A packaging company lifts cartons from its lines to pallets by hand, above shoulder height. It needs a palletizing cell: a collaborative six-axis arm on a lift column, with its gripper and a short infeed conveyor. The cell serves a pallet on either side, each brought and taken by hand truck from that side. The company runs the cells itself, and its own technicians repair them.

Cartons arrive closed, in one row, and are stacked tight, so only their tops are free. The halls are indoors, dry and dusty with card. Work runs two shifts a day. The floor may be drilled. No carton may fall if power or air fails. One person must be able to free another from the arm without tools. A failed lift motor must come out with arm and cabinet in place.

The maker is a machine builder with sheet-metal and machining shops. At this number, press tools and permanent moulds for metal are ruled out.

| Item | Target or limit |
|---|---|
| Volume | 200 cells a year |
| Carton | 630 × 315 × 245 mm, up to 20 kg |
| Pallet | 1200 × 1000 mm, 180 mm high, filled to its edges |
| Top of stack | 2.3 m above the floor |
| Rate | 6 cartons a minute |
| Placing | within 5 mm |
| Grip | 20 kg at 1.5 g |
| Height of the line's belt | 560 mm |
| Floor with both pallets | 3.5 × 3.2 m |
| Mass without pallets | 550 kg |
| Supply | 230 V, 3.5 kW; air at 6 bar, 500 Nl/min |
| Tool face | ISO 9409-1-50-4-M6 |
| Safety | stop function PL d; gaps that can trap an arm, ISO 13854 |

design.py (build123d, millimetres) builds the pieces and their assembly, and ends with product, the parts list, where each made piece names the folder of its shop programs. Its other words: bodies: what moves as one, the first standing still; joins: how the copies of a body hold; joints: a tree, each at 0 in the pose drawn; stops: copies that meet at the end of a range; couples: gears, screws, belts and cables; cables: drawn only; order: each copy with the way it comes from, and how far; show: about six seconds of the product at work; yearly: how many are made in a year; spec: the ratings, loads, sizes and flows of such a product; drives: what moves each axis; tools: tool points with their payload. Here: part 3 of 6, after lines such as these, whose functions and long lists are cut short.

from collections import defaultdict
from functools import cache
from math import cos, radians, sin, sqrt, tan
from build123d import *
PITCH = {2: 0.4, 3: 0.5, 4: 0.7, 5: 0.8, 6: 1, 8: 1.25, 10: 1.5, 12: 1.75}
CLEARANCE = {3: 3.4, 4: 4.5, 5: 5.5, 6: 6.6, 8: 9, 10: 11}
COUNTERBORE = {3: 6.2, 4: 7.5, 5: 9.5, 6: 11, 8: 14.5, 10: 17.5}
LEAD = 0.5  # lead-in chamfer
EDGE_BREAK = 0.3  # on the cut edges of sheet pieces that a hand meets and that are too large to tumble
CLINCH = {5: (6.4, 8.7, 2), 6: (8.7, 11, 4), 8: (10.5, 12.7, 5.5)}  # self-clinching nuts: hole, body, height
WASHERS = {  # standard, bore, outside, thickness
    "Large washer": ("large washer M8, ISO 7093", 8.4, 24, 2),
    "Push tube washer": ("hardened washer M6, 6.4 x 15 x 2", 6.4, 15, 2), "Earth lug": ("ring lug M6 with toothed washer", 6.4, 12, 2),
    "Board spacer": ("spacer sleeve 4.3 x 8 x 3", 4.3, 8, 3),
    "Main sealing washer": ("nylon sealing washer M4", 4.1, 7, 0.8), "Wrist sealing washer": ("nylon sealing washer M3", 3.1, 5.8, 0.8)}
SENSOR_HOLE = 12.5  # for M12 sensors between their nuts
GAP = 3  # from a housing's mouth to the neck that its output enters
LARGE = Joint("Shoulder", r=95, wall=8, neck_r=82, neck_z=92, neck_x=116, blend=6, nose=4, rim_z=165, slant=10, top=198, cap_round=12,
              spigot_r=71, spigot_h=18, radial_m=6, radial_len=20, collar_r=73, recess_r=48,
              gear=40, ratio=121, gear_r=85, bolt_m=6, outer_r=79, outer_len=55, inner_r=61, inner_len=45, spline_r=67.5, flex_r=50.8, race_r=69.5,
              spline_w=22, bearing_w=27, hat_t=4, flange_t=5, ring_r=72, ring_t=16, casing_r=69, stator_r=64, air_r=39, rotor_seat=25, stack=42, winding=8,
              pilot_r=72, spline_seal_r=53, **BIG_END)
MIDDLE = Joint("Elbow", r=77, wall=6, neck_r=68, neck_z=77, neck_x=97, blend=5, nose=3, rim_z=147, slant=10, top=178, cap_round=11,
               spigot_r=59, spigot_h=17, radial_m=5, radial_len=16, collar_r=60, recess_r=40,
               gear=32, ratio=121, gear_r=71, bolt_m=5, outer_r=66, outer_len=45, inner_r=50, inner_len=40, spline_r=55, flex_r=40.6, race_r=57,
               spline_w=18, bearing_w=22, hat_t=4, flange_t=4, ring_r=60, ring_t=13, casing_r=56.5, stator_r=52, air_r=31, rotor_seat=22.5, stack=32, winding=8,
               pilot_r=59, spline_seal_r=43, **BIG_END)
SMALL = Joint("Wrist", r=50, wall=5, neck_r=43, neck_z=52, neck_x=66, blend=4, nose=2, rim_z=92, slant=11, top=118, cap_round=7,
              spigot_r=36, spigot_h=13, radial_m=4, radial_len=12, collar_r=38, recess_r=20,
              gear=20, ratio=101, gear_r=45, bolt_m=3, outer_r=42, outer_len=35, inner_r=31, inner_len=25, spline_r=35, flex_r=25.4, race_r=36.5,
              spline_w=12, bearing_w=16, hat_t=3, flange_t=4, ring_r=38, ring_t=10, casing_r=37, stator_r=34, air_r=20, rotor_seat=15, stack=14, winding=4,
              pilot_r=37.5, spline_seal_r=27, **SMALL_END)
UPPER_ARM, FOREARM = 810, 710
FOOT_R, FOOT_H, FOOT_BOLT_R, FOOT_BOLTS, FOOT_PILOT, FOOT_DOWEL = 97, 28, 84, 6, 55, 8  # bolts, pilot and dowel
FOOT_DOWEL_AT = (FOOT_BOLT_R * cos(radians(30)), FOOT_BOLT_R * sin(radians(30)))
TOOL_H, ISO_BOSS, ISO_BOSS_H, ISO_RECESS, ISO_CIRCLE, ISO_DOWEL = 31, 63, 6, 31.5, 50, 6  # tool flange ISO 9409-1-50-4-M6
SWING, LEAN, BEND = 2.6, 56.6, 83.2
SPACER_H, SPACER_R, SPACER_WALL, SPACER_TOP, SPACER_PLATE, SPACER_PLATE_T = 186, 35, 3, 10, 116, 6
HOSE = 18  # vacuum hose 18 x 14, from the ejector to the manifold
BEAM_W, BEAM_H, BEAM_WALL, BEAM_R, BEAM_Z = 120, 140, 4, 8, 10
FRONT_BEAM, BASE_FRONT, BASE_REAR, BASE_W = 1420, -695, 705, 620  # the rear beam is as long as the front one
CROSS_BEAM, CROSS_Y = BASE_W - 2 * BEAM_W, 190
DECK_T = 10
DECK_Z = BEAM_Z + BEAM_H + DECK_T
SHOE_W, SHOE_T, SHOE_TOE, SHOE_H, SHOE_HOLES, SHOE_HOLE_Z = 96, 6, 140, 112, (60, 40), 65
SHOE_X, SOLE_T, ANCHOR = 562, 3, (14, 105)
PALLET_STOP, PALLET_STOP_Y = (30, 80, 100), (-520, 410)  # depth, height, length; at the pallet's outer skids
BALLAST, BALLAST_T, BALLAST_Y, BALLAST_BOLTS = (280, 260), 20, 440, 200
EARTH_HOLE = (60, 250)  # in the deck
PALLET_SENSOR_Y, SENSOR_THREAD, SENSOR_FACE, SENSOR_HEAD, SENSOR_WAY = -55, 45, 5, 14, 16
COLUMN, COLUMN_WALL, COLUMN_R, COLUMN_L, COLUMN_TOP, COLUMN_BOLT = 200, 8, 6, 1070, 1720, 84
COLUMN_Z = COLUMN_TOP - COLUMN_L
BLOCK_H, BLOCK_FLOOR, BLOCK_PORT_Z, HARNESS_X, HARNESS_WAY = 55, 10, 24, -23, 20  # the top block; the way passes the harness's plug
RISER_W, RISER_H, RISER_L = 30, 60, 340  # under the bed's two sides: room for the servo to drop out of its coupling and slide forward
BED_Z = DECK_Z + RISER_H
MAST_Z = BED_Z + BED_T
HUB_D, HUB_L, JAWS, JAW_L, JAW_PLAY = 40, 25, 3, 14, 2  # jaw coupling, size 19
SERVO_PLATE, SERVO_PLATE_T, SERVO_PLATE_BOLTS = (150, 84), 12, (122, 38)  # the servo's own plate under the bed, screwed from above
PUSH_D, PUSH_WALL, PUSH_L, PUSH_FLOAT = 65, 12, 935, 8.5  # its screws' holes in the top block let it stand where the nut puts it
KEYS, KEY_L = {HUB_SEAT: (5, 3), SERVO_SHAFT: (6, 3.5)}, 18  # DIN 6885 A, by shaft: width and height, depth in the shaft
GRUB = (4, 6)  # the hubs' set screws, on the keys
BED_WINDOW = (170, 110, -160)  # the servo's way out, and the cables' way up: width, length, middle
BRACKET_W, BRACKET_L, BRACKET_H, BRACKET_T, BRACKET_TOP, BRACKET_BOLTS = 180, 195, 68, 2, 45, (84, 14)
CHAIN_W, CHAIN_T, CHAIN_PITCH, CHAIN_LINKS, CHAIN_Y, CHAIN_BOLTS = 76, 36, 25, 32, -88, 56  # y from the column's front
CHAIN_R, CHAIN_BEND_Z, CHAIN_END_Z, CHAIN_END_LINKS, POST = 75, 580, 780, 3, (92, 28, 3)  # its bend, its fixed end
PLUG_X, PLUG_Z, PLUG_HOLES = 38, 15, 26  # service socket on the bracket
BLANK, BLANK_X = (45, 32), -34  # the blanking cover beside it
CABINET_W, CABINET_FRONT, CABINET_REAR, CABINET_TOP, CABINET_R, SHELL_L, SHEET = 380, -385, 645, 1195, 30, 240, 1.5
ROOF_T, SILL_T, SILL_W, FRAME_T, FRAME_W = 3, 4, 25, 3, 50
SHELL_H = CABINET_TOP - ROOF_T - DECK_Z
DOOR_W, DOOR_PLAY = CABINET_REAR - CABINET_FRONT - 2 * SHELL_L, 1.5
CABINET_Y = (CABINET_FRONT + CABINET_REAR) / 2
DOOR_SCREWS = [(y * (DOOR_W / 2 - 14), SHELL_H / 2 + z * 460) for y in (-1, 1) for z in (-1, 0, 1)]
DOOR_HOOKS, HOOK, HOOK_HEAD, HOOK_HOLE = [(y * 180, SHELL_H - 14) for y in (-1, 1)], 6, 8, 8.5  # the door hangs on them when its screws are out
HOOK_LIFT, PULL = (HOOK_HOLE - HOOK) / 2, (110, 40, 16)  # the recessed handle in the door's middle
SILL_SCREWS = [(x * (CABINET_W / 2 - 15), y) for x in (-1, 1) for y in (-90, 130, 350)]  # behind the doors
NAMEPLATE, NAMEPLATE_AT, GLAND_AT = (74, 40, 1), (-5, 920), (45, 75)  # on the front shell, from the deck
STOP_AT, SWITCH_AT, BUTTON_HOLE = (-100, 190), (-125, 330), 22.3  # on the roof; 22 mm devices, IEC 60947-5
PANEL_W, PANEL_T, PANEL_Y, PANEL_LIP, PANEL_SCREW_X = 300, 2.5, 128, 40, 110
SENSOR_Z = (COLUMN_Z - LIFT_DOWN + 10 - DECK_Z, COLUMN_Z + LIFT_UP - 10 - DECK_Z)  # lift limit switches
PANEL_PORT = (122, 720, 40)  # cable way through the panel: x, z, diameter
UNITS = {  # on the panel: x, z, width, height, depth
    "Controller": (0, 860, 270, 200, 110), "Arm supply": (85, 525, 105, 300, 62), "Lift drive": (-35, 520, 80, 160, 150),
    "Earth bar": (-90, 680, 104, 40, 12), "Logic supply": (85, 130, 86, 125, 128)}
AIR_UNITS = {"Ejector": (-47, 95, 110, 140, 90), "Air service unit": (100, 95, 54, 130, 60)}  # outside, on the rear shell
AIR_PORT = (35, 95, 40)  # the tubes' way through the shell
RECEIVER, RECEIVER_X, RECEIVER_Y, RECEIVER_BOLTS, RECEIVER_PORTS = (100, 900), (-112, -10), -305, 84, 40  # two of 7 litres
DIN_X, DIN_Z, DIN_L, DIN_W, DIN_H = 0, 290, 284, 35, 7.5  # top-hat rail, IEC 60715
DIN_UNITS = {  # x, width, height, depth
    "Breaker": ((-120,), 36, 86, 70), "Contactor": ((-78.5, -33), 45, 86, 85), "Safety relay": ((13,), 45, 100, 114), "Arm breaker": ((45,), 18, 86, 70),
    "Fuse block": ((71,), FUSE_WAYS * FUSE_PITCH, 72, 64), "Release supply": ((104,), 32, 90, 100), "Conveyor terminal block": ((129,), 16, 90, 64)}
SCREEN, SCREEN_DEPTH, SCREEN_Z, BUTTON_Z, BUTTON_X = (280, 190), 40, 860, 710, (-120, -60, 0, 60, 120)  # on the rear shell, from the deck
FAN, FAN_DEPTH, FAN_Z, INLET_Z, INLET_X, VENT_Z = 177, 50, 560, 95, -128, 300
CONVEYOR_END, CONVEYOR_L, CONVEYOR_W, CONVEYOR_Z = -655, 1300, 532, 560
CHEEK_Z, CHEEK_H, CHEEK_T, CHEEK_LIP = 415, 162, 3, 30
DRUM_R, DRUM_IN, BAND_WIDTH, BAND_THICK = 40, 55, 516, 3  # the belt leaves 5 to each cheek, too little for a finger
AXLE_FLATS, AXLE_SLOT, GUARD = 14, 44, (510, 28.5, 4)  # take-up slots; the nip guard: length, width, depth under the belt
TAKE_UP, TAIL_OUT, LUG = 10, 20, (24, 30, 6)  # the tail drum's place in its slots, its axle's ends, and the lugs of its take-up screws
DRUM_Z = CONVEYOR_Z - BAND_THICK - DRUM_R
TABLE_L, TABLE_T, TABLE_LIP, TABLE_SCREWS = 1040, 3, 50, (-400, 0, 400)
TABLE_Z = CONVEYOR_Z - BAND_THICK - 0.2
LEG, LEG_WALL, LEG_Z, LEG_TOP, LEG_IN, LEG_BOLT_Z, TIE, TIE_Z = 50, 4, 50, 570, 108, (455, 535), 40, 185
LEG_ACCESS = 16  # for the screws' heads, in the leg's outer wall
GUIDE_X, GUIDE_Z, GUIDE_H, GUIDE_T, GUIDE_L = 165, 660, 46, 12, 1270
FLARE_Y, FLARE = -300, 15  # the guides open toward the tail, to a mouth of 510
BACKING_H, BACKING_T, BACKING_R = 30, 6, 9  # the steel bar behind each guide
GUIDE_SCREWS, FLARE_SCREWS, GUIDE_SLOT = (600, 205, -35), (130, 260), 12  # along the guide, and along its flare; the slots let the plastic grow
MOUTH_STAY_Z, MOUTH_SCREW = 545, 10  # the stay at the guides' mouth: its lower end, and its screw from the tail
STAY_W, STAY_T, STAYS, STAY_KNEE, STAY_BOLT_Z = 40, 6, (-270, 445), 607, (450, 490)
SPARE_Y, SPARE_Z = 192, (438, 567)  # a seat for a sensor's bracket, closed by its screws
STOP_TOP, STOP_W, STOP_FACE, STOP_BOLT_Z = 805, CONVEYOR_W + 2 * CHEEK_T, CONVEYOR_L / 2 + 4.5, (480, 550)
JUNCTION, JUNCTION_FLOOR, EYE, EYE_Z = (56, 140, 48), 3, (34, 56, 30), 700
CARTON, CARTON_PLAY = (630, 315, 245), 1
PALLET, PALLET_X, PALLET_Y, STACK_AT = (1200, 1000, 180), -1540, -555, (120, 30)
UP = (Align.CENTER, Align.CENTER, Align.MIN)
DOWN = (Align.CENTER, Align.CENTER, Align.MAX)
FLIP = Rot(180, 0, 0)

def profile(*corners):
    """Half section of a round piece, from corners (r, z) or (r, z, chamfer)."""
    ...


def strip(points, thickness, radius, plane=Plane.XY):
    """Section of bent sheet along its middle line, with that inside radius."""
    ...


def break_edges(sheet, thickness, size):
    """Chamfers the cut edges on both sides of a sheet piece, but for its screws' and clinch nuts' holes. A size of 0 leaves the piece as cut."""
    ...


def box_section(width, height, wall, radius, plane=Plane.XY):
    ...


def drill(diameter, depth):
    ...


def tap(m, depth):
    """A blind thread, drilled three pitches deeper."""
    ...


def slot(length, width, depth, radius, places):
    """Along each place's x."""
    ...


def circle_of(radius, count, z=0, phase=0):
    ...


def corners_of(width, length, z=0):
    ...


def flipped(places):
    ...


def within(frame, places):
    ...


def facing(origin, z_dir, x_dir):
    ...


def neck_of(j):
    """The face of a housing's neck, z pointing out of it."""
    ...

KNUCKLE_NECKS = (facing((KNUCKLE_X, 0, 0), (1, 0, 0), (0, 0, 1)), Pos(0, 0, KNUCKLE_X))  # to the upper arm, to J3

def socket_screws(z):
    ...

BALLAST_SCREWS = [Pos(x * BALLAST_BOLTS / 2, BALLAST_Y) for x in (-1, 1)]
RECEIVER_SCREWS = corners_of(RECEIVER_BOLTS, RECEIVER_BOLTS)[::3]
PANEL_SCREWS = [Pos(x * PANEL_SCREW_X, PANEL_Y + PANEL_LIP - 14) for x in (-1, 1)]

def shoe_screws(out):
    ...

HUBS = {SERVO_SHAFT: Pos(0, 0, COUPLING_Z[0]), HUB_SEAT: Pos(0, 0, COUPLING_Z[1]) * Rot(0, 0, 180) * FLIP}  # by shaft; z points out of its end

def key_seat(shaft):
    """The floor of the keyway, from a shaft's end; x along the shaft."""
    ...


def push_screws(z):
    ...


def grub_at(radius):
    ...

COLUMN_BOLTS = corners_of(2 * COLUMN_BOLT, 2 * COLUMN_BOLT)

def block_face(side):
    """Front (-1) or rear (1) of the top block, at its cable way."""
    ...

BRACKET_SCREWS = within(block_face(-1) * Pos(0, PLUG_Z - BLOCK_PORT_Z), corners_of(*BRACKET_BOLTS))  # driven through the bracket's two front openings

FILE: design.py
def make_top_block():
    """Carries the arm's foot; the harness comes through it from the chain."""
    with BuildPart() as block:
        with BuildSketch():
            RectangleRounded(COLUMN, COLUMN, COLUMN_R)
        extrude(amount=BLOCK_H)
        chamfer(block.edges().group_by(Axis.Z)[-1], LEAD)
        with Locations((0, 0, BLOCK_H)):
            drill(2 * FOOT_PILOT, BLOCK_H - BLOCK_FLOOR)
        with Locations(*within(Pos(0, 0, BLOCK_H), COLUMN_BOLTS), *flipped(circle_of(FOOT_BOLT_R, FOOT_BOLTS))):
            drill(COUNTERBORE[10], 11)
            drill(CLEARANCE[10], BLOCK_H)
        with Locations(*push_screws(BLOCK_FLOOR)):
            drill(PUSH_FLOAT, BLOCK_FLOOR)
        with Locations((*FOOT_DOWEL_AT, BLOCK_H)):
            drill(FOOT_DOWEL - 0.02, 14)
        with Locations(block_face(-1)):  # for the hose
            drill(HOSE + 2, COLUMN)
        with Locations(block_face(-1) * Pos(HARNESS_X, 0)):
            drill(HARNESS_WAY, COLUMN / 2 - FOOT_PILOT / 2)
        with Locations(*within(block_face(1), socket_screws(0))):
            tap(4, 10)
        with Locations(*BRACKET_SCREWS):
            tap(6, 12)
    return block.part


CHAIN_FACE = facing((-BRACKET_W / 2, -COLUMN / 2 + CHAIN_Y, BRACKET_TOP - 36), (-1, 0, 0), (0, 1, 0))
CHAIN_SCREWS = [CHAIN_FACE * Pos(x * CHAIN_BOLTS / 2, 0) for x in (-1, 1)]
PLUG_FACE = facing((PLUG_X, -COLUMN / 2 - BRACKET_L, PLUG_Z), (0, -1, 0), (1, 0, 0))
BLANK_FACE = PLUG_FACE * Pos(BLANK_X - PLUG_X, 0)


def make_chain_bracket():
    """An upturned tray on the top block's front."""
    top, low, half, bend = BRACKET_TOP - BRACKET_T / 2, BRACKET_TOP - BRACKET_H, BRACKET_T / 2, 2 * BRACKET_T
    middle = -COLUMN / 2 - BRACKET_L / 2
    with BuildPart() as bracket:
        x, y = BRACKET_W / 2 - half, BRACKET_L / 2 - half
        extrude(strip([(-x, low), (-x, top), (x, top), (x, low)], BRACKET_T, BRACKET_T, Plane.XZ.offset(-middle)), BRACKET_L / 2 - bend, both=True)
        extrude(strip([(middle - y, low), (middle - y, top), (middle + y, top), (middle + y, low)], BRACKET_T, BRACKET_T, Plane.YZ), BRACKET_W / 2 - bend, both=True)
        with Locations(*[place * Pos(0, 0, BRACKET_T) for place in BRACKET_SCREWS]):
            drill(CLEARANCE[6], BRACKET_T)
        slot(48, 26, BRACKET_T, 10, [block_face(-1) * Pos(HARNESS_X / 2, -1, BRACKET_T)])  # the block's bores keep hose and harness off its edge
        slot(BLANK[0] - 6, BLANK[1] - 6, BRACKET_T, 2, [BLANK_FACE])
        with Locations(PLUG_FACE):
            drill(24, BRACKET_T)
        with Locations(*CHAIN_SCREWS):
            drill(CLEARANCE[6], BRACKET_T)
        with Locations(*within(PLUG_FACE, corners_of(PLUG_HOLES, PLUG_HOLES))):
            drill(CLEARANCE[3], BRACKET_T)
    return bracket.part


def make_service_socket():
    """Flanged from inside the bracket."""
    with BuildPart() as socket:
        Box(PLUG_HOLES + 8, PLUG_HOLES + 8, 6, align=DOWN)
        with Locations((0, 0, 4)):
            Cylinder(11.5, 26, align=DOWN)
            drill(18, 8)
        with Locations(*corners_of(PLUG_HOLES, PLUG_HOLES)):
            drill(3, 6)
    return socket.part


def make_snap_cover(width, height, wall, depth):
    """A flange outside, a body through the cut-out, and two barbs behind the wall. From 10 deep it is a tray for the fingers."""
    with BuildPart() as cover:
        with BuildSketch():
            RectangleRounded(width, height, 3)
        extrude(amount=1.5)
        with BuildSketch():
            RectangleRounded(width - 6.4, height - 6.4, 2)
        extrude(amount=-depth)
        with Locations((0, 0, -wall)), GridLocations(width / 2, 0, 2, 1):
            Box(8, height - 5, 1.5, align=DOWN)
        with Locations((0, 0, 1.5) if depth >= 10 else FLIP):
            Box(width - 9.4, height - 9.4, depth, align=DOWN, mode=Mode.SUBTRACT)
    return cover.part


def make_chain(links):
    """A straight end of the energy chain, z = 0 at its screws."""
    length = links * CHAIN_PITCH
    with BuildPart() as chain:
        with Locations(*[(CHAIN_T / 2, y * (CHAIN_W / 2 - 3), 10) for y in (-1, 1)]):
            Box(CHAIN_T, 6, length + 10, align=DOWN)
        with Locations((4, 0, 0)):
            Box(8, CHAIN_W, 20)
        with Locations(*[(x, 0, -CHAIN_PITCH * (k + 0.75)) for x in (2, CHAIN_T - 2) for k in range(1, links - 1)]):
            Box(4, CHAIN_W, 0.6 * CHAIN_PITCH)
        with Locations(*[facing((0, y * CHAIN_BOLTS / 2, 0), (-1, 0, 0), (0, 1, 0)) for y in (-1, 1)]):
            drill(6, 8)
    return chain.part


CHAIN_AT = (BRACKET_T - BRACKET_W / 2 + CHAIN_T / 2, CHAIN_Y - COLUMN / 2)
POST_SCREWS = [facing((POST[2], y * CHAIN_BOLTS / 2, CHAIN_END_Z - MAST_Z), (1, 0, 0), (0, 1, 0)) for y in (-1, 1)]


def make_chain_post():
    """A channel on the mast's bed, which holds the chain's fixed end"""
    width, flange, sheet = POST
    x, y = sheet / 2, (width - sheet) / 2
    with BuildPart() as post:
        extrude(strip([(flange, -y), (x, -y), (x, y), (flange, y)], sheet, sheet), CHAIN_END_Z - MAST_Z + 15)
        with Locations(*POST_SCREWS):
            drill(CLEARANCE[6], sheet)
    return post.part


# ================================================================ cabinet
def shell_section():
    """A U whose back lies on y = 0 and whose legs point to +y."""
    x = CABINET_W / 2 - SHEET / 2
    return strip([(-x, SHELL_L), (-x, SHEET / 2), (x, SHEET / 2), (x, SHELL_L)], SHEET, CABINET_R - SHEET)


def on_shell(x, z):
    return facing((x, 0, z), (0, -1, 0), (1, 0, 0))


def make_front_shell(edge=EDGE_BREAK):
    with BuildPart() as shell:
        extrude(shell_section(), SHELL_H)
        with Locations(on_shell(*GLAND_AT)):
            drill(16.2, SHEET)
        break_edges(shell, SHEET, edge)
    return shell.part


def make_rear_shell(edge=EDGE_BREAK):
    """The operator's side"""
    with BuildPart() as shell:
        extrude(shell_section(), SHELL_H)
        with BuildSketch(Plane(on_shell(0, 0))) as openings:
            with Locations((0, SCREEN_Z)):
                RectangleRounded(SCREEN[0] - 14, SCREEN[1] - 14, 2)
            with Locations(*[(x, BUTTON_Z) for x in BUTTON_X], (INLET_X, INLET_Z)):
                Circle(BUTTON_HOLE / 2)
            with Locations(AIR_PORT[:2]):
                Circle(AIR_PORT[2] / 2)
            with Locations((0, FAN_Z)):
                RectangleRounded(FAN, FAN, 2)
            with Locations((0, VENT_Z)), GridLocations(92, 14, 3, 16):
                SlotOverall(80, 8)
        extrude(openings.sketch, -SHEET, mode=Mode.SUBTRACT)
        with Locations(*AIR_HOLES):
            drill(CLINCH[5][0], SHEET)
        break_edges(shell, SHEET, edge)
    return shell.part


def cabinet_plan(inset):
    with BuildSketch() as plan:
        with Locations((0, CABINET_Y)):
            RectangleRounded(CABINET_W - 2 * inset, CABINET_REAR - CABINET_FRONT - 2 * inset, CABINET_R - inset)
    return plan.sketch


def make_roof(edge=EDGE_BREAK):
    with BuildPart() as roof:
        with BuildSketch():
            add(cabinet_plan(0))
            RectangleRounded(COLUMN + 8, COLUMN + 8, COLUMN_R + 4, mode=Mode.SUBTRACT)
            with Locations(CHAIN_AT):
                RectangleRounded(CHAIN_T + 10, CHAIN_W + 10, 3, mode=Mode.SUBTRACT)
            with Locations(STOP_AT, SWITCH_AT):
                Circle(BUTTON_HOLE / 2, mode=Mode.SUBTRACT)
            with Locations(*PANEL_SCREWS):
                Circle(CLEARANCE[5] / 2, mode=Mode.SUBTRACT)
        extrude(amount=ROOF_T)
        break_edges(roof, ROOF_T, edge)
    return roof.part


def make_wiper():
    with BuildPart() as wiper:
        with BuildSketch():
            RectangleRounded(COLUMN + 44, COLUMN + 44, 12)
            RectangleRounded(COLUMN - 0.6, COLUMN - 0.6, COLUMN_R, mode=Mode.SUBTRACT)
        extrude(amount=-3)
    return wiper.part


def make_sill():
    with BuildPart() as sill:
        with BuildSketch():
            add(cabinet_plan(SHEET + 0.1))
            add(cabinet_plan(SHEET + SILL_W), mode=Mode.SUBTRACT)
            with Locations(*SILL_SCREWS):
                Circle(CLEARANCE[6] / 2, mode=Mode.SUBTRACT)
        extrude(amount=SILL_T)
    return sill.part

def make_door_frame():
    """Stitch-welded behind both shells; y is the height above the deck"""
    with BuildPart() as frame:
        with BuildSketch():
            with Locations((0, (SHELL_H + SILL_T) / 2)):
                Rectangle(DOOR_W + FRAME_W, SHELL_H - SILL_T)
                RectangleRounded(DOOR_W - FRAME_W, SHELL_H - SILL_T - FRAME_W, 10, mode=Mode.SUBTRACT)
            with Locations(*DOOR_SCREWS):
                Circle(CLINCH[5][0] / 2, mode=Mode.SUBTRACT)
            with Locations(*DOOR_HOOKS):
                Circle(HOOK_HOLE / 2, mode=Mode.SUBTRACT)
        extrude(amount=-FRAME_T)
    return frame.part


def make_door(edge=EDGE_BREAK):
    with BuildPart() as door:
        with BuildSketch():
            with Locations((0, SHELL_H / 2)):
                RectangleRounded(DOOR_W - 2 * DOOR_PLAY, SHELL_H - 2 * DOOR_PLAY, 2)
            with Locations(*DOOR_SCREWS):
                Circle(3, mode=Mode.SUBTRACT)
            with Locations((0, SHELL_H / 2)):
                RectangleRounded(PULL[0] - 6, PULL[1] - 6, 2, mode=Mode.SUBTRACT)
        extrude(amount=SHEET)
        break_edges(door, SHEET, edge)
    return door.part


def make_hook():
    """Headed weld pin; the door is lifted to let the head out of the frame's hole"""
    neck = FRAME_T + 0.3
    with BuildPart() as hook:
        revolve(profile((0, 0), (HOOK / 2, 0), (HOOK / 2, neck), (HOOK_HEAD / 2, neck), (HOOK_HEAD / 2, neck + 3, 1.5), (0, neck + 3)), Axis.Z)
    return hook.part


def make_receiver():
    """Stands on its foot plate, with both ports on top"""
    diameter, height = RECEIVER
    with BuildPart() as receiver:
        with BuildSketch():
            RectangleRounded(diameter, diameter, 8)
            with Locations(*RECEIVER_SCREWS):
                Circle(CLEARANCE[6] / 2, mode=Mode.SUBTRACT)
        extrude(amount=4)
        revolve(profile((0, 4), (diameter / 2 - 1, 4), (diameter / 2 - 1, height, 12), (0, height)), Axis.Z)
        with Locations((0, 0, height)), GridLocations(0, RECEIVER_PORTS, 1, 2):
            Cylinder(10, 20, align=UP)
    return receiver.part


def make_nameplate():
    with BuildPart() as plate:
        with BuildSketch():
            RectangleRounded(*NAMEPLATE[:2], 5)
        extrude(amount=NAMEPLATE[2])
    return plate.part


def on_panel(x, z):
    """On the panel's rear face, z toward the rear."""
    return facing((x, PANEL_Y + PANEL_T, z), (0, 1, 0), (-1, 0, 0))


CASES = UNITS | AIR_UNITS


def unit_screws(name):
    width, height = CASES[name][2:4]
    corners = corners_of(width - 24, height + 16)
    return corners if height >= 200 else corners[::3]


DIN_SCREWS = [on_panel(DIN_X + x * (DIN_L / 2 - 7), DIN_Z) for x in (-1, 1)]
LIMIT_SWITCHES = [on_panel(x, z) for x, z in zip((0, -5), SENSOR_Z)]
PANEL_HOLES = DIN_SCREWS + [on_panel(*UNITS[name][:2]) * place for name in UNITS for place in unit_screws(name)]
AIR_HOLES = [on_shell(*AIR_UNITS[name][:2]) * place for name in AIR_UNITS for place in unit_screws(name)]


def make_panel():
    half, lip = PANEL_T / 2, PANEL_Y + PANEL_LIP
    with BuildPart() as panel:
        extrude(strip([(lip, half), (PANEL_Y + half, half), (PANEL_Y + half, SHELL_H - half), (lip, SHELL_H - half)], PANEL_T, PANEL_T, Plane.YZ), PANEL_W / 2,
                both=True)
        with Locations(*within(Pos(0, 0, PANEL_T), PANEL_SCREWS)):
            drill(7, PANEL_T)
        with Locations(*PANEL_HOLES, *within(Pos(0, 0, SHELL_H), PANEL_SCREWS)):
            drill(CLINCH[5][0], PANEL_T)
        with Locations(*LIMIT_SWITCHES):
            drill(SENSOR_HOLE, PANEL_T)
        with Locations(on_panel(*PANEL_PORT[:2])):
            drill(PANEL_PORT[2], PANEL_T)
    return panel.part


def unit_plugs(name):
    width, height, depth = CASES[name][2:]
    count = width // 26
    return [Pos(26 * (k - (count - 1) / 2), row * (height / 2 - 14), depth + 6) for row in (-1, 1) for k in range(count)]


def make_unit(name):
    """A bought case on its mounting plate, with two rows of plugs"""
    width, height, depth = CASES[name][2:]
    with BuildPart() as unit:
        Box(width, height, depth, align=UP)
        Box(width, height + 32, 2, align=UP)
        with Locations(*unit_plugs(name)):
            Box(14, 12, 6, align=DOWN)
        with Locations(*within(Pos(0, 0, 2), unit_screws(name))):
            drill(CLEARANCE[5], 2)
    return unit.part


def din_section(play=0.0):
    web, brim = 13.5, DIN_W / 2 + play
    side = [(web, 0), (web, DIN_H - 1 - play), (brim, DIN_H - 1 - play), (brim, DIN_H), (web - 1, DIN_H), (web - 1, 1)]
    return Plane.YZ * Face(Wire.make_polygon(side + [(-y, z) for y, z in side[::-1]]))


def make_din_rail():
    with BuildPart() as rail:
        extrude(din_section(), DIN_L / 2, both=True)
        with GridLocations(DIN_L - 14, 0, 2, 1):
            Hole(CLEARANCE[5] / 2)
    return rail.part


def make_din_unit(name):
    width, height, depth = DIN_UNITS[name][1:]
    with BuildPart() as unit:
        with Locations((0, 0, 3)):
            Box(width - 0.5, height, depth - 18, align=UP)
            Box(width - 0.5, 45, depth - 3, align=UP)
        with Locations((0, 0, DIN_H)):
            Box(width, DIN_W - 1.4, DIN_H, align=DOWN, mode=Mode.SUBTRACT)
            Box(width, DIN_W, 1, align=DOWN, mode=Mode.SUBTRACT)
    return unit.part


def make_earth_stud():
    """Flanged weld stud M6, with its toothed washer, ring lug and nut"""
    with BuildPart() as stud:
        revolve(profile((0, 0), (8, 0), (8, 2), (6, 2), (6, 4), (3, 4), (3, 14, LEAD), (0, 14)), Axis.Z)
        with BuildSketch(Plane.XY.offset(4)):
            RegularPolygon(5, 6, major_radius=False)
        extrude(amount=5)
    return stud.part


def make_ring_nut(thread):
    with BuildPart() as nut:
        with BuildSketch():
            RegularPolygon(thread / 2 + 3, 6, major_radius=False)
            Circle(thread / 2, mode=Mode.SUBTRACT)
        extrude(amount=-5)
    return nut.part


def make_flush_unit(width, height, proud, depth):
    """Bezel outside, case through the cut-out, and clips behind the sheet"""
    with BuildPart() as unit:
        with BuildSketch():
            RectangleRounded(width, height, 5)
        extrude(amount=proud)
        with BuildSketch():
            RectangleRounded(width - 15, height - 15, 2)
        extrude(amount=-depth)
        with Locations((0, 0, proud)):
            Box(width - 30, height - 30, 1, align=DOWN, mode=Mode.SUBTRACT)
        with Locations((0, 0, -SHEET)), GridLocations(width / 2, 0, 2, 1):
            Box(12, height - 13, 3, align=DOWN)
    return unit.part


def make_filter_fan():
    with BuildPart() as fan:
        add(make_flush_unit(FAN + 14, FAN + 14, 8, FAN_DEPTH))
        with Locations((0, 0, 8)), GridLocations(0, 12, 1, 11):
            Box(FAN - 40, 8, FAN_DEPTH + 8, align=DOWN, mode=Mode.SUBTRACT)
    return fan.part


def make_gland():
    with BuildPart() as gland:
        revolve(profile((5, -8), (8, -8), (8, 0), (10.5, 0), (10.5, 19), (7.6, 25), (5, 25)), Axis.Z)
    return gland.part


# ================================================================ conveyor; y = 0 is its middle
DRUM_Y = CONVEYOR_L / 2 - DRUM_IN
LEG_Y = CONVEYOR_L / 2 - LEG_IN
STOP_Y = CONVEYOR_L / 2 - 18
TAIL_Y = -DRUM_Y - TAKE_UP


def on_cheek(y, z):
    """On the outside of the left cheek, z pointing outward."""
    return facing((-CONVEYOR_W / 2, y, z), (-1, 0, 0), (0, 1, 0))


DRUM_SLOTS = [on_cheek(y * (DRUM_Y - 10 + AXLE_SLOT / 2), DRUM_Z) for y in (-1, 1)]
TABLE_BOLTS = [on_cheek(y, CONVEYOR_Z - BAND_THICK - 32) for y in TABLE_SCREWS]
LEG_BOLTS = [on_cheek(y * LEG_Y, z) for y in (-1, 1) for z in LEG_BOLT_Z]
STAY_BOLTS = [[on_cheek(side * y, z) for y in STAYS for z in STAY_BOLT_Z] for side in (1, -1)]  # of the left and the right cheek
SPARE_BOLTS = [on_cheek(SPARE_Y, z) for z in SPARE_Z]
STOP_BOLTS = [on_cheek(y * STOP_Y, z) for y in (-1, 1) for z in STOP_BOLT_Z]


def make_cheek(edge=EDGE_BREAK):
    """Side frame; both sides are alike. The belt pulls the drive drum against its slot's inner end; the tail drum slides, to tension and track it."""
    x, low = CHEEK_T / 2 - CONVEYOR_W / 2, CHEEK_Z + CHEEK_T / 2
    with BuildPart() as cheek:
        extrude(strip([(x, CHEEK_Z + CHEEK_H), (x, low), (CHEEK_LIP - CONVEYOR_W / 2, low)], CHEEK_T, 4, Plane.XZ), CONVEYOR_L / 2, both=True)
        slot(AXLE_SLOT, AXLE_FLATS + 0.4, CHEEK_T, 2, DRUM_SLOTS)
        with Locations(*LEG_BOLTS):
            drill(CLINCH[8][0], CHEEK_T)
        with Locations(*TABLE_BOLTS):
            drill(CLEARANCE[6], CHEEK_T)
        with Locations(*STAY_BOLTS[0], *STAY_BOLTS[1], *STOP_BOLTS, *SPARE_BOLTS):
            drill(CLINCH[6][0], CHEEK_T)
        break_edges(cheek, CHEEK_T, edge)
        if edge:  # each side leaves some clinch nuts' holes open: all are broken outside, and stay sharp inside, where the nuts bite
            mouths = cheek.faces().sort_by(Axis.X)[0].edges().filter_by(GeomType.CIRCLE)
            chamfer(mouths.filter_by(lambda mouth: round(2 * mouth.radius, 1) in (CLINCH[6][0], CLINCH[8][0])), edge)
    return cheek.part


def make_table():
    """The belt slides on it"""
    x, top = CONVEYOR_W / 2 - CHEEK_T - TABLE_T / 2, TABLE_Z - TABLE_T / 2
    with BuildPart() as table:
        extrude(strip([(-x, top - TABLE_LIP), (-x, top), (x, top), (x, top - TABLE_LIP)], TABLE_T, 4, Plane.XZ), TABLE_L / 2, both=True)
        with Locations(*TABLE_BOLTS, *within(Rot(0, 0, 180), TABLE_BOLTS)):
            drill(CLINCH[6][0], CHEEK_T + TABLE_T)
    return table.part


def make_leg():
    with BuildPart() as leg:
        extrude(box_section(LEG, LEG, LEG_WALL, 6), LEG_TOP - LEG_Z)
        with Locations(*[facing((LEG / 2, 0, z - LEG_Z), (1, 0, 0), (0, 1, 0)) for z in LEG_BOLT_Z]):
            drill(CLEARANCE[8], LEG_WALL)
        with Locations(*[facing((-LEG / 2, 0, z - LEG_Z), (-1, 0, 0), (0, 1, 0)) for z in LEG_BOLT_Z]):
            drill(LEG_ACCESS, LEG_WALL)
    return leg.part


def make_leg_tie():
    with BuildPart() as tie:
        extrude(box_section(TIE, TIE, 2, 4, Plane.YZ), CONVEYOR_W / 2, both=True)
    return tie.part


def make_leg_plug():
    with BuildPart() as plug:
        with BuildSketch():
            RectangleRounded(LEG, LEG, 6)
        extrude(amount=4)
        with BuildSketch():
            RectangleRounded(LEG - 2 * LEG_WALL + 0.06, LEG - 2 * LEG_WALL + 0.06, 2)
        extrude(amount=-14)
    return plug.part


def make_levelling_foot():
    """With its threaded tube insert."""
    with BuildPart() as foot:
        revolve(profile((0, 0), (50, 0), (50, 8), (16, 20), (8, 20), (8, LEG_Z), (0, LEG_Z)), Axis.Z)
        with BuildSketch(Plane.XY.offset(LEG_Z)):
            RectangleRounded(LEG, LEG, 6)
        extrude(amount=-6)
        with BuildSketch(Plane.XY.offset(LEG_Z)):
            RectangleRounded(LEG - 2 * LEG_WALL + 0.06, LEG - 2 * LEG_WALL + 0.06, 2)
        extrude(amount=35)
    return foot.part


def drum_core(play=0.0):
    end = BAND_WIDTH / 2 + 3
    return [(10 + play, -end), (10 + play, 20 - end - play), (25 + play, 20 - end - play), (25 + play, end - 20 + play), (10 + play, end - 20 + play),
            (10 + play, end)]


AXLE_END = CONVEYOR_W / 2 - 0.5


def take_up_threads():
    """Across the tail axle's ends, along the belt."""
    return [facing((0, -10, z * (CONVEYOR_W + TAIL_OUT) / 2), (0, -1, 0), (1, 0, 0)) for z in (-1, 1)]


def make_drum_axle(tail):
    """Its flats take the torque in the cheeks' slots. The drive's cable leaves by its left end, and its right one is tapped"""
    half = CONVEYOR_W / 2 + TAIL_OUT if tail else AXLE_END
    with BuildPart() as axle:
        revolve(profile((0, -half), (10, -half), *drum_core()[1:-1], (10, half), (0, half)), Axis.Z)
        with Locations(*[Pos(x * (AXLE_FLATS / 2 + 5), 0, z * (CONVEYOR_W / 2 - CHEEK_T + TAIL_OUT)) for x in (-1, 1) for z in (-1, 1)]):
            Box(10, 22, 2 * TAIL_OUT, mode=Mode.SUBTRACT)
        with Locations(*(take_up_threads() if tail else [Pos(0, 0, half)])):
            drill(8, 20)
    return axle.part


def make_lug():
    """Welded to a cheek's tail end, for a take-up screw"""
    with BuildPart() as lug:
        with BuildSketch():
            Rectangle(*LUG[:2], align=(Align.MIN, Align.CENTER))
            with Locations((TAIL_OUT / 2, 0)):
                Circle(CLEARANCE[8] / 2, mode=Mode.SUBTRACT)
            fillet(vertices().group_by(Axis.X)[-1], 5)
        extrude(amount=LUG[2] / 2, both=True)
    return lug.part


def make_drum():  # its rims guide the belt
    end, edge, rim = BAND_WIDTH / 2 + 3, BAND_WIDTH / 2 + 0.5, DRUM_R + BAND_THICK - 0.5
    with BuildPart() as drum:
        revolve(profile(*drum_core(0.04), (rim, end, 1), (rim, edge), (DRUM_R, edge), (DRUM_R, -edge), (rim, -edge), (rim, -end, 1)), Axis.Z)
    return drum.part


def make_conveyor_belt():
    with BuildPart() as belt:
        with BuildSketch(Plane.YZ):
            SlotCenterToCenter(DRUM_Y - TAIL_Y, 2 * (DRUM_R + BAND_THICK))
            SlotCenterToCenter(DRUM_Y - TAIL_Y, 2 * DRUM_R + 0.04, mode=Mode.SUBTRACT)
        extrude(amount=BAND_WIDTH / 2, both=True)
    return belt.part


def on_guide(y, out=0):
    """That far behind the left guide's back; x along it."""
    return facing((-GUIDE_X - GUIDE_T - out, y, GUIDE_Z), (-1, 0, 0), (0, 1, 0))


def guide_screws(out=0):
    """Those between and beyond the stays, and on the flare."""
    flare = Pos(-GUIDE_X, FLARE_Y) * Rot(0, 0, -FLARE) * Pos(GUIDE_X, 0)
    return [on_guide(y, out) for y in GUIDE_SCREWS] + [flare * on_guide(-along, out) for along in FLARE_SCREWS]


def guide_knee(depth):
    """Where a line that lies so deep behind the left guide's face turns into the flare."""
    return -GUIDE_X - depth, FLARE_Y + depth * tan(radians(FLARE / 2))


MOUTH_AT = on_cheek(MOUTH_SCREW - CONVEYOR_L / 2, GUIDE_Z)


def make_stay():
    """Holds a guide rail over the belt."""
    out, inner = -CONVEYOR_W / 2 - STAY_T / 2, -GUIDE_X - GUIDE_T - BACKING_T - STAY_T / 2
    with BuildPart() as stay:
        extrude(strip([(out, STAY_BOLT_Z[0] - 15), (out, STAY_KNEE), (inner, STAY_KNEE), (inner, GUIDE_Z + BACKING_H / 2)], STAY_T, 2 * STAY_T, Plane.XZ), STAY_W / 2,
                both=True)
        with Locations(on_guide(0, BACKING_T + STAY_T), *[on_cheek(0, z) * Pos(0, 0, STAY_T) for z in STAY_BOLT_Z]):
            drill(CLEARANCE[6], STAY_T)
    return stay.part


def make_mouth_stay():
    """Welded to a cheek's tail end, it holds the mouth of a guide; x = 0 is the tail, and y the height"""
    with BuildPart() as stay:
        with BuildSketch():
            with Locations((0, MOUTH_STAY_Z)):
                RectangleRounded(STAY_W, GUIDE_Z + BACKING_H / 2 - MOUTH_STAY_Z, 3, align=(Align.MIN, Align.MIN))
            with Locations((MOUTH_SCREW, GUIDE_Z)):
                Circle(CLEARANCE[6] / 2, mode=Mode.SUBTRACT)
        extrude(amount=STAY_T / 2, both=True)
    return stay.part


def make_guide_backing(edge=EDGE_BREAK):
    """The left one; turned over, it is the right one. Between the mouth's stay and the next, the 100 N that slide a carton across the belt bend it by 1 mm."""
    (x, knee), tab = guide_knee(GUIDE_T + BACKING_T / 2), (BACKING_T - CONVEYOR_W) / 2
    line = [(x, GUIDE_L / 2), (x, knee), (tab, knee - (x - tab) / tan(radians(FLARE))), (tab, -CONVEYOR_L / 2)]
    with BuildPart() as backing:
        extrude(strip(line, BACKING_T, BACKING_R, Plane.XY.offset(GUIDE_Z)), BACKING_H / 2, both=True)
        slot(GUIDE_SLOT, CLEARANCE[6], BACKING_T, 3, guide_screws(BACKING_T) + [on_guide(y, BACKING_T) for y in STAYS])
        with Locations(MOUTH_AT):
            drill(6, BACKING_T)
        break_edges(backing, BACKING_T, edge)
    return backing.part


def make_guide():
    """The left one; turned over, it is the right one. Its tail is bevelled, to lie against its backing's end."""
    x, knee = guide_knee(GUIDE_T / 2)
    mouth = (GUIDE_L / 2 + knee) * tan(radians(FLARE))
    with BuildPart() as guide:
        with BuildLine(Plane.XY.offset(GUIDE_Z)):
            FilletPolyline((x, GUIDE_L / 2), (x, knee), (x - mouth, -GUIDE_L / 2), radius=BACKING_R + BACKING_T + GUIDE_T / 2)
        with BuildSketch(Plane.XZ.offset(-GUIDE_L / 2)):
            with Locations((x, GUIDE_Z)):
                RectangleRounded(GUIDE_T, GUIDE_H, 4)
        sweep()
        split(bisect_by=Plane.YZ.offset(BACKING_T + 0.5 - CONVEYOR_W / 2), keep=Keep.TOP)
        with Locations(*guide_screws(), *map(on_guide, STAYS)):
            drill(6, 10)
    return guide.part


EYE_AT = facing((-STOP_W / 2, STOP_Y, EYE_Z), (-1, 0, 0), (0, 1, 0))


def make_end_stop(edge=EDGE_BREAK):
    """The carton waits against it."""
    x, y, low = STOP_W / 2 - CHEEK_T / 2, STOP_FACE + CHEEK_T / 2, STOP_BOLT_Z[0] - 15
    with BuildPart() as stop:
        extrude(strip([(-x, y - 40), (-x, y), (x, y), (x, y - 40)], CHEEK_T, 4, Plane.XY.offset(low)), STOP_TOP - low)
        with Locations(*[place * Pos(0, 0, CHEEK_T) for place in STOP_BOLTS[2:] + within(Rot(0, 0, 180), STOP_BOLTS[:2])]):
            drill(CLEARANCE[6], CHEEK_T)
        with Locations(EYE_AT):
            drill(SENSOR_HOLE, CHEEK_T)
        break_edges(stop, CHEEK_T, edge)
    return stop.part


def make_nip_guard(edge=EDGE_BREAK):
    """Welded to the end stop; leaves 4.5 where the belt turns down"""
    with BuildPart() as guard:
        with BuildSketch():
            with Locations((0, -GUARD[1] / 2)):
                RectangleRounded(*GUARD[:2], 3)
        extrude(amount=CHEEK_T)
        break_edges(guard, CHEEK_T, edge)
    return guard.part


def make_photocell():
    with BuildPart() as cell:
        Box(*EYE, align=UP)
        Cylinder(6, 10, align=DOWN)
    return cell.part


JUNCTION_AT = on_cheek(STOP_Y, sum(STOP_BOLT_Z) / 2) * Pos(0, 0, CHEEK_T)


def make_terminal_box():
    with BuildPart() as box:
        with BuildSketch():
            RectangleRounded(*JUNCTION[:2], 6)
        extrude(amount=JUNCTION[2])
        with Locations((0, 0, JUNCTION[2])), GridLocations(0, STOP_BOLT_Z[1] - STOP_BOLT_Z[0], 1, 2):
            drill(12, JUNCTION[2] - JUNCTION_FLOOR)
            drill(CLEARANCE[6], JUNCTION[2])
    return box.part


# ================================================================ what the cell works on
def make_carton():
    with BuildPart() as carton:
        Box(CARTON[0] - 2 * CARTON_PLAY, CARTON[1] - 2 * CARTON_PLAY, CARTON[2], align=UP)
        chamfer(carton.edges(), 3)
    return carton.part


def make_pallet():
    length, width, height = PALLET
    tube, skid = 36, 290
    with BuildPart() as pallet:
        with Locations((length / 2, width / 2, height)):
            Box(length, width, 24, align=DOWN)
        for y in (tube / 2, width / 2, width - tube / 2):
            with Locations((skid / 2, y), (length - skid / 2, y)):
                Box(skid, tube, height - 24, align=UP)
            with Locations((skid / 2, y, 24), (length - skid / 2, y, 24)):
                Box(skid - 52, tube, height - 48, align=UP, mode=Mode.SUBTRACT)
            with Locations((length / 2 - 20, min(max(y, 50), width - 50))):
                Box(110, 100, height - 24, align=UP)
    return pallet.part


# ================================================================ where each copy sits, and the order of work
AT, BODIES, PIECES = defaultdict(list), defaultdict(list), {}
WHERE, JOINS, JOINTS, COUPLES, DRIVES = {}, [], [], [], []
BLACK, WHITE, RED, STEEL = "#141418 paint", "#e8e8e6 paint", "#b01f2b plastic", "steel"


def place(name, body, *places):
    """Sets copies of a piece on a body, and gives their names."""
    names = [f"{name}-{len(AT[name]) + k + 1}" for k in range(len(places))]
    AT[name] += places
    BODIES[body] += names
    WHERE.update(zip(names, places))
    return names


def made(name, material, finish, **more):
    PIECES[name] = {"folder": name.lower().replace(" ", "_"), "material": material, "finish": finish, **more}
    return name


def bought(name, what, finish, grams, material=STEEL, **more):
    PIECES[name] = {"bought": what, "finish": finish, "material": material, "grams": grams, **more}
    return name


def threads(d, places, depth, male=False, pitch=None):
    """The threads of a bought piece, each from its place along -z."""
    return [{"male": male, "d": d, "pitch": pitch or PITCH[d], "from": xyz(at), "to": xyz(at * Pos(0, 0, -depth))} for at in places]


def xyz(at):
    return [round(v, 3) for v in at.position]


def way(at, sign=1):
    return [round(sign * v, 6) for v in Plane(at).z_dir]


def put(copies, at, sign=1, travel=60):
    """A step: the copies come from the +z or -z side of that frame."""
    return {"put": copies, "from": way(at, sign), "travel": travel}


def group(name, steps, at, sign=1, travel=60):
    return [{"group": name, "steps": steps}, put(["@" + name], at, sign, travel)]


def screws(name, standard, body, places, finish="blackened steel", sunk=0):
    """Sets screws, and gives the steps that drive them, one for each direction. sunk: how deep they lie in an access hole.
    All but those of caps, doors and sliding settings go in with medium threadlocker."""
    PIECES[name] = {"bought": standard, "finish": finish}
    copies, clear, steps = place(name, body, *places), int(standard.split("x")[1]) + 12 + sunk, {}
    for copy, at in zip(copies, places):
        steps.setdefault(tuple(way(at)), put([], at, 1, clear))["put"].append(copy)
    return list(steps.values())


def on_washers(washer, name, standard, body, places, *finish):
    """Like screws; the places are the faces under the washers."""
    what, *_, thickness = WASHERS[washer]
    PIECES[washer] = {"bought": what, **({"material": "PA6", "finish": "black plastic"} if "nylon" in what else {"material": STEEL, "finish": "zinc steel"})}
    steps = [put([copy], WHERE[copy], 1, 25) for copy in place(washer, body, *places)]
    return steps + screws(name, standard, body, [at * Pos(0, 0, thickness) for at in places], *finish)


def clinch_nuts(m, host, places, sheet):
    """Pressed in behind the holes whose mouths are at these places."""
    if m > 5:  # the conveyor's, which are harder than its stainless sheet
        bought(f"Clinch nut M{m}", f"self-clinching nut M{m}, for stainless sheet", "stainless steel", 3 if m > 6 else 2.3,
               threads=threads(m, [Pos(0, 0, CLINCH[m][2])], CLINCH[m][2] + 0.9))
    else:
        PIECES[f"Clinch nut M{m}"] = {"bought": f"CLINCH M{m}"}
    nuts = place(f"Clinch nut M{m}", "frame", *[at * Pos(0, 0, -sheet) * FLIP for at in places])
    join("press", nuts, [host])
    return [put([nut], WHERE[nut], 1, 8) for nut in nuts]


def sensor_nut(at, sheet):
    nut = bought("Sensor nut", "sensor locknut M12 x 1", "nickel", 5, "brass", threads=threads(12, [FLOOR], 5, pitch=1))
    return put(place(nut, "frame", at * Pos(0, 0, -sheet)), at, -1, 35)


def earth_stud(host, at):
    stud = place(bought("Earth stud", "earthing weld stud M6 with toothed washer, ring lug and nut", "copper", 8), "frame", at)
    join("weld", stud, [host])
    return put(stud, at, 1, 20)


def join(kind, these, those):
    JOINS.extend([this, that, kind] for this, that in zip(these, those * len(these) if len(those) == 1 else those))


def hinge(name, on, moves, at, sign=1, **more):
    JOINTS.append({"name": name, "type": "hinge", "on": on, "moves": moves, "at": xyz(at), "axis": way(at, sign), **more})


FLOOR = Pos()
TOWARD_X, TOWARD_Y = Rot(0, 90, 0), Rot(-90, 0, 0)

# ---------------------------------------------------------------- the chain of frames
BLOCK = Pos(0, 0, COLUMN_TOP)
FOOT = BLOCK * Pos(0, 0, BLOCK_H)
OUT_1 = FOOT * Pos(0, 0, FOOT_H + GAP)
J1 = OUT_1 * Rot(0, 0, 90 + SWING)
OUT_2 = J1 * neck_of(LARGE) * Pos(0, 0, GAP)
J2 = OUT_2 * Rot(0, 0, -LEAN)
UPPER = J2 * neck_of(LARGE)
KNUCKLE = UPPER * facing((0, 0, UPPER_ARM - LARGE.neck_x), (-1, 0, 0), (0, 0, -1))
OUT_3 = KNUCKLE * KNUCKLE_NECKS[1] * Pos(0, 0, GAP)
J3 = OUT_3 * Rot(0, 0, 180 + BEND)
FORE = J3 * neck_of(MIDDLE)
J4 = J3 * Pos(FOREARM, 0, MIDDLE.neck_z - SMALL.neck_z) * Rot(0, 0, 180)
OUT_4 = J4 * Rot(0, 0, 90 - LEAN - BEND)
J5 = OUT_4 * (neck_of(SMALL) * Pos(0, 0, GAP)).inverse()
OUT_5 = J5 * Rot(0, 0, -90)
J6 = OUT_5 * (neck_of(SMALL) * Pos(0, 0, GAP)).inverse()
OUT_6 = J6 * Rot(0, 0, -SWING)
TOOL = OUT_6 * Pos(0, 0, -GAP)
SPACER = TOOL * Pos(0, 0, -TOOL_H)
PAD = SPACER * Pos(0, 0, -SPACER_H)

# ---------------------------------------------------------------- base
BEAM_MID = BEAM_Z + BEAM_H / 2
FRONT = Pos(0, BASE_FRONT + BEAM_W / 2, BEAM_MID)
REAR = Pos(0, BASE_REAR - BEAM_W / 2, BEAM_MID) * Rot(0, 0, 180)
SIDES = [Pos(x * (BASE_W - BEAM_W) / 2, (BASE_FRONT + BASE_REAR) / 2, BEAM_MID) * Rot(0, 0, 90 * x) * Rot(0, 90 - 90 * x, 0) for x in (-1, 1)]
PALLET_SENSOR_X = PALLET_SENSOR_Y - (BASE_FRONT + BASE_REAR) / 2
PALLET_SENSORS = [facing((x * BASE_W / 2, PALLET_SENSOR_Y, BEAM_MID), (x, 0, 0), (0, 1, 0)) for x in (-1, 1)]
SHOES = [Pos(x * SHOE_X, BASE_FRONT) for x in (-1, 1)] + [Pos(x * SHOE_X, BASE_REAR) * Rot(0, 0, 180) for x in (-1, 1)]
DECK = Pos(0, 0, DECK_Z)
DECK_EARTH = DECK * Pos(*EARTH_HOLE)


def fit_base():
    front = place(made("Front beam", "mild steel S235", BLACK), "frame", FRONT)
    sides = place(made("Side beam", "mild steel S235", BLACK), "frame", *SIDES)
    cross = place(made("Cross beam", "mild steel S235", BLACK), "frame", Pos(0, CROSS_Y, BEAM_MID))
    rear = place(made("Rear beam", "mild steel S235", BLACK, folder="front_beam"), "frame", REAR)
    ends = [beam * Rot(0, 0, turn) * facing((FRONT_BEAM / 2, 0, 0), (1, 0, 0), (0, 1, 0)) for beam in (FRONT, REAR) for turn in (0, 180)]
    caps = place(made("Beam cap", "mild steel S235", BLACK), "frame", *ends)
    deck = place(made("Deck", "mild steel S235", BLACK), "frame", Pos(0, 0, DECK_Z - DECK_T))
    shoes = place(made("Floor foot", "mild steel S235", BLACK), "frame", *SHOES)
    soles = place(made("Foot sole", "rubber NBR", "black rubber"), "frame", *SHOES)
    stops = place(made("Pallet stop", "mild steel S235", BLACK), "frame",
                  *[Pos(x * (BASE_W + PALLET_STOP[0]) / 2, y, BEAM_MID) for x in (-1, 1) for y in PALLET_STOP_Y])
    ballast = place(made("Ballast plate", "mild steel S235", BLACK), "frame", DECK * Pos(0, BALLAST_Y), DECK * Pos(0, BALLAST_Y, BALLAST_T))
    for these, those in ((sides, front), (sides, rear), (sides, cross), (caps[:2], front), (caps[2:], rear), (front + sides + rear, deck),
                         (stops[:2], sides[:1]), (stops[2:], sides[1:])):
        join("weld", these, those)  # MAG fillets
    join("glue", soles, shoes)
    plates = place(made("Foot nut plate", "mild steel S235", STEEL), "frame", *[shoe * facing((0, BEAM_WALL, SHOE_HOLE_Z), (0, 1, 0), (1, 0, 0)) for shoe in SHOES])
    join("weld", plates, 2 * front + 2 * rear)
    steps = [{"put": front}, put(sides, TOWARD_Y), put(cross, FLOOR, 1, 200), put(rear, TOWARD_Y)]
    steps += [put([plate], TOWARD_X, 1 if WHERE[plate].position.X > 0 else -1, 220) for plate in plates]
    steps += [put(stops[:2], TOWARD_X, -1), put(stops[2:], TOWARD_X)]
    steps += [*[put([cap], WHERE[cap]) for cap in caps], put(deck, FLOOR), *on_washers("Earth lug", "Earth screw", "ISO4762 M6x10", "frame", [DECK_EARTH], "zinc steel")]
    steps += [fit_grommet("Beam grommet", SENSOR_WAY, BEAM_WALL, "frame", at * Pos(0, 0, -BEAM_W) * FLIP) for at in PALLET_SENSORS]
    for shoe, sole, side in zip(shoes, soles, (-1, -1, 1, 1)):
        steps += group(shoe, [{"put": [shoe]}, put([sole], FLOOR, -1)], TOWARD_Y, side)
    steps += screws("Foot screw", "ISO7380 M8x20", "frame", [shoe * at for shoe in SHOES for at in shoe_screws(SHOE_T)], "stainless steel")
    sense = bought("Pallet sensor", "diffuse photocell M12 x 1, 24 V, 100 mm", "nickel", 25, "brass", threads=threads(12, [FLOOR], SENSOR_THREAD, True, 1))
    steps += [put(place(sense, "frame", at), at) for at in PALLET_SENSORS] + [put(ballast[:1], FLOOR), put(ballast[1:], FLOOR)]
    return steps + screws("Ballast screw", "ISO4762 M10x50", "frame", within(DECK * Pos(0, 0, 2 * BALLAST_T), BALLAST_SCREWS))


# ---------------------------------------------------------------- lift
BED, MAST, COLUMN_AT = Pos(0, 0, BED_Z), Pos(0, 0, MAST_Z), Pos(0, 0, COLUMN_Z)
NUT = Pos(0, 0, COLUMN_TOP - PUSH_L)
POST_AT = MAST * Pos(CHAIN_AT[0] + 2 * CHAIN_R + CHAIN_T / 2, CHAIN_AT[1])
COUPLING = "jaw coupling, size 19, 17 N m, fail-safe, with keyways"

SERVO_WAY = [  # down out of the coupling, forward under the bed, up through its window, past the mast and out of the left door
    (0, 0, -RISER_H + SERVO_PLATE_T), (0, BED_WINDOW[2], 0), (0, 0, 270), (-105, 0, 0), (0, 40, 0), (-22, 52, 0), (-200, 0, 0)]
CHAIN_TAPS = threads(6, [facing((0, y * CHAIN_BOLTS / 2, 0), (-1, 0, 0), (0, 1, 0)) for y in (-1, 1)], 8)


def fit_hub(side, bore):
    """The steps that put a half of the coupling on its shaft."""
    at, (size, depth) = HUBS[bore], KEYS[bore]
    top = bore / 2 - depth + size
    PIECES["Hub set screw"] = {"bought": "ISO4026 M{}x{}".format(*GRUB)}
    key = place(bought(f"{side} key", f"parallel key DIN 6885 A {size} x {size} x {KEY_L}", STEEL, size - 2), "screw", at * key_seat(bore))
    hub = place(bought(f"{side} hub", f"hub, bore {bore}, of a {COUPLING}", "aluminium", 80, "aluminium", threads=threads(GRUB[0], [grub_at(HUB_D / 2)], HUB_D / 2 - top)),
                "screw", at)
    grub = place("Hub set screw", "screw", at * grub_at(top + GRUB[1]))
    return [put(key, WHERE[key[0]], 1, 15), put(hub, at), put(grub, WHERE[grub[0]], 1, 20)]
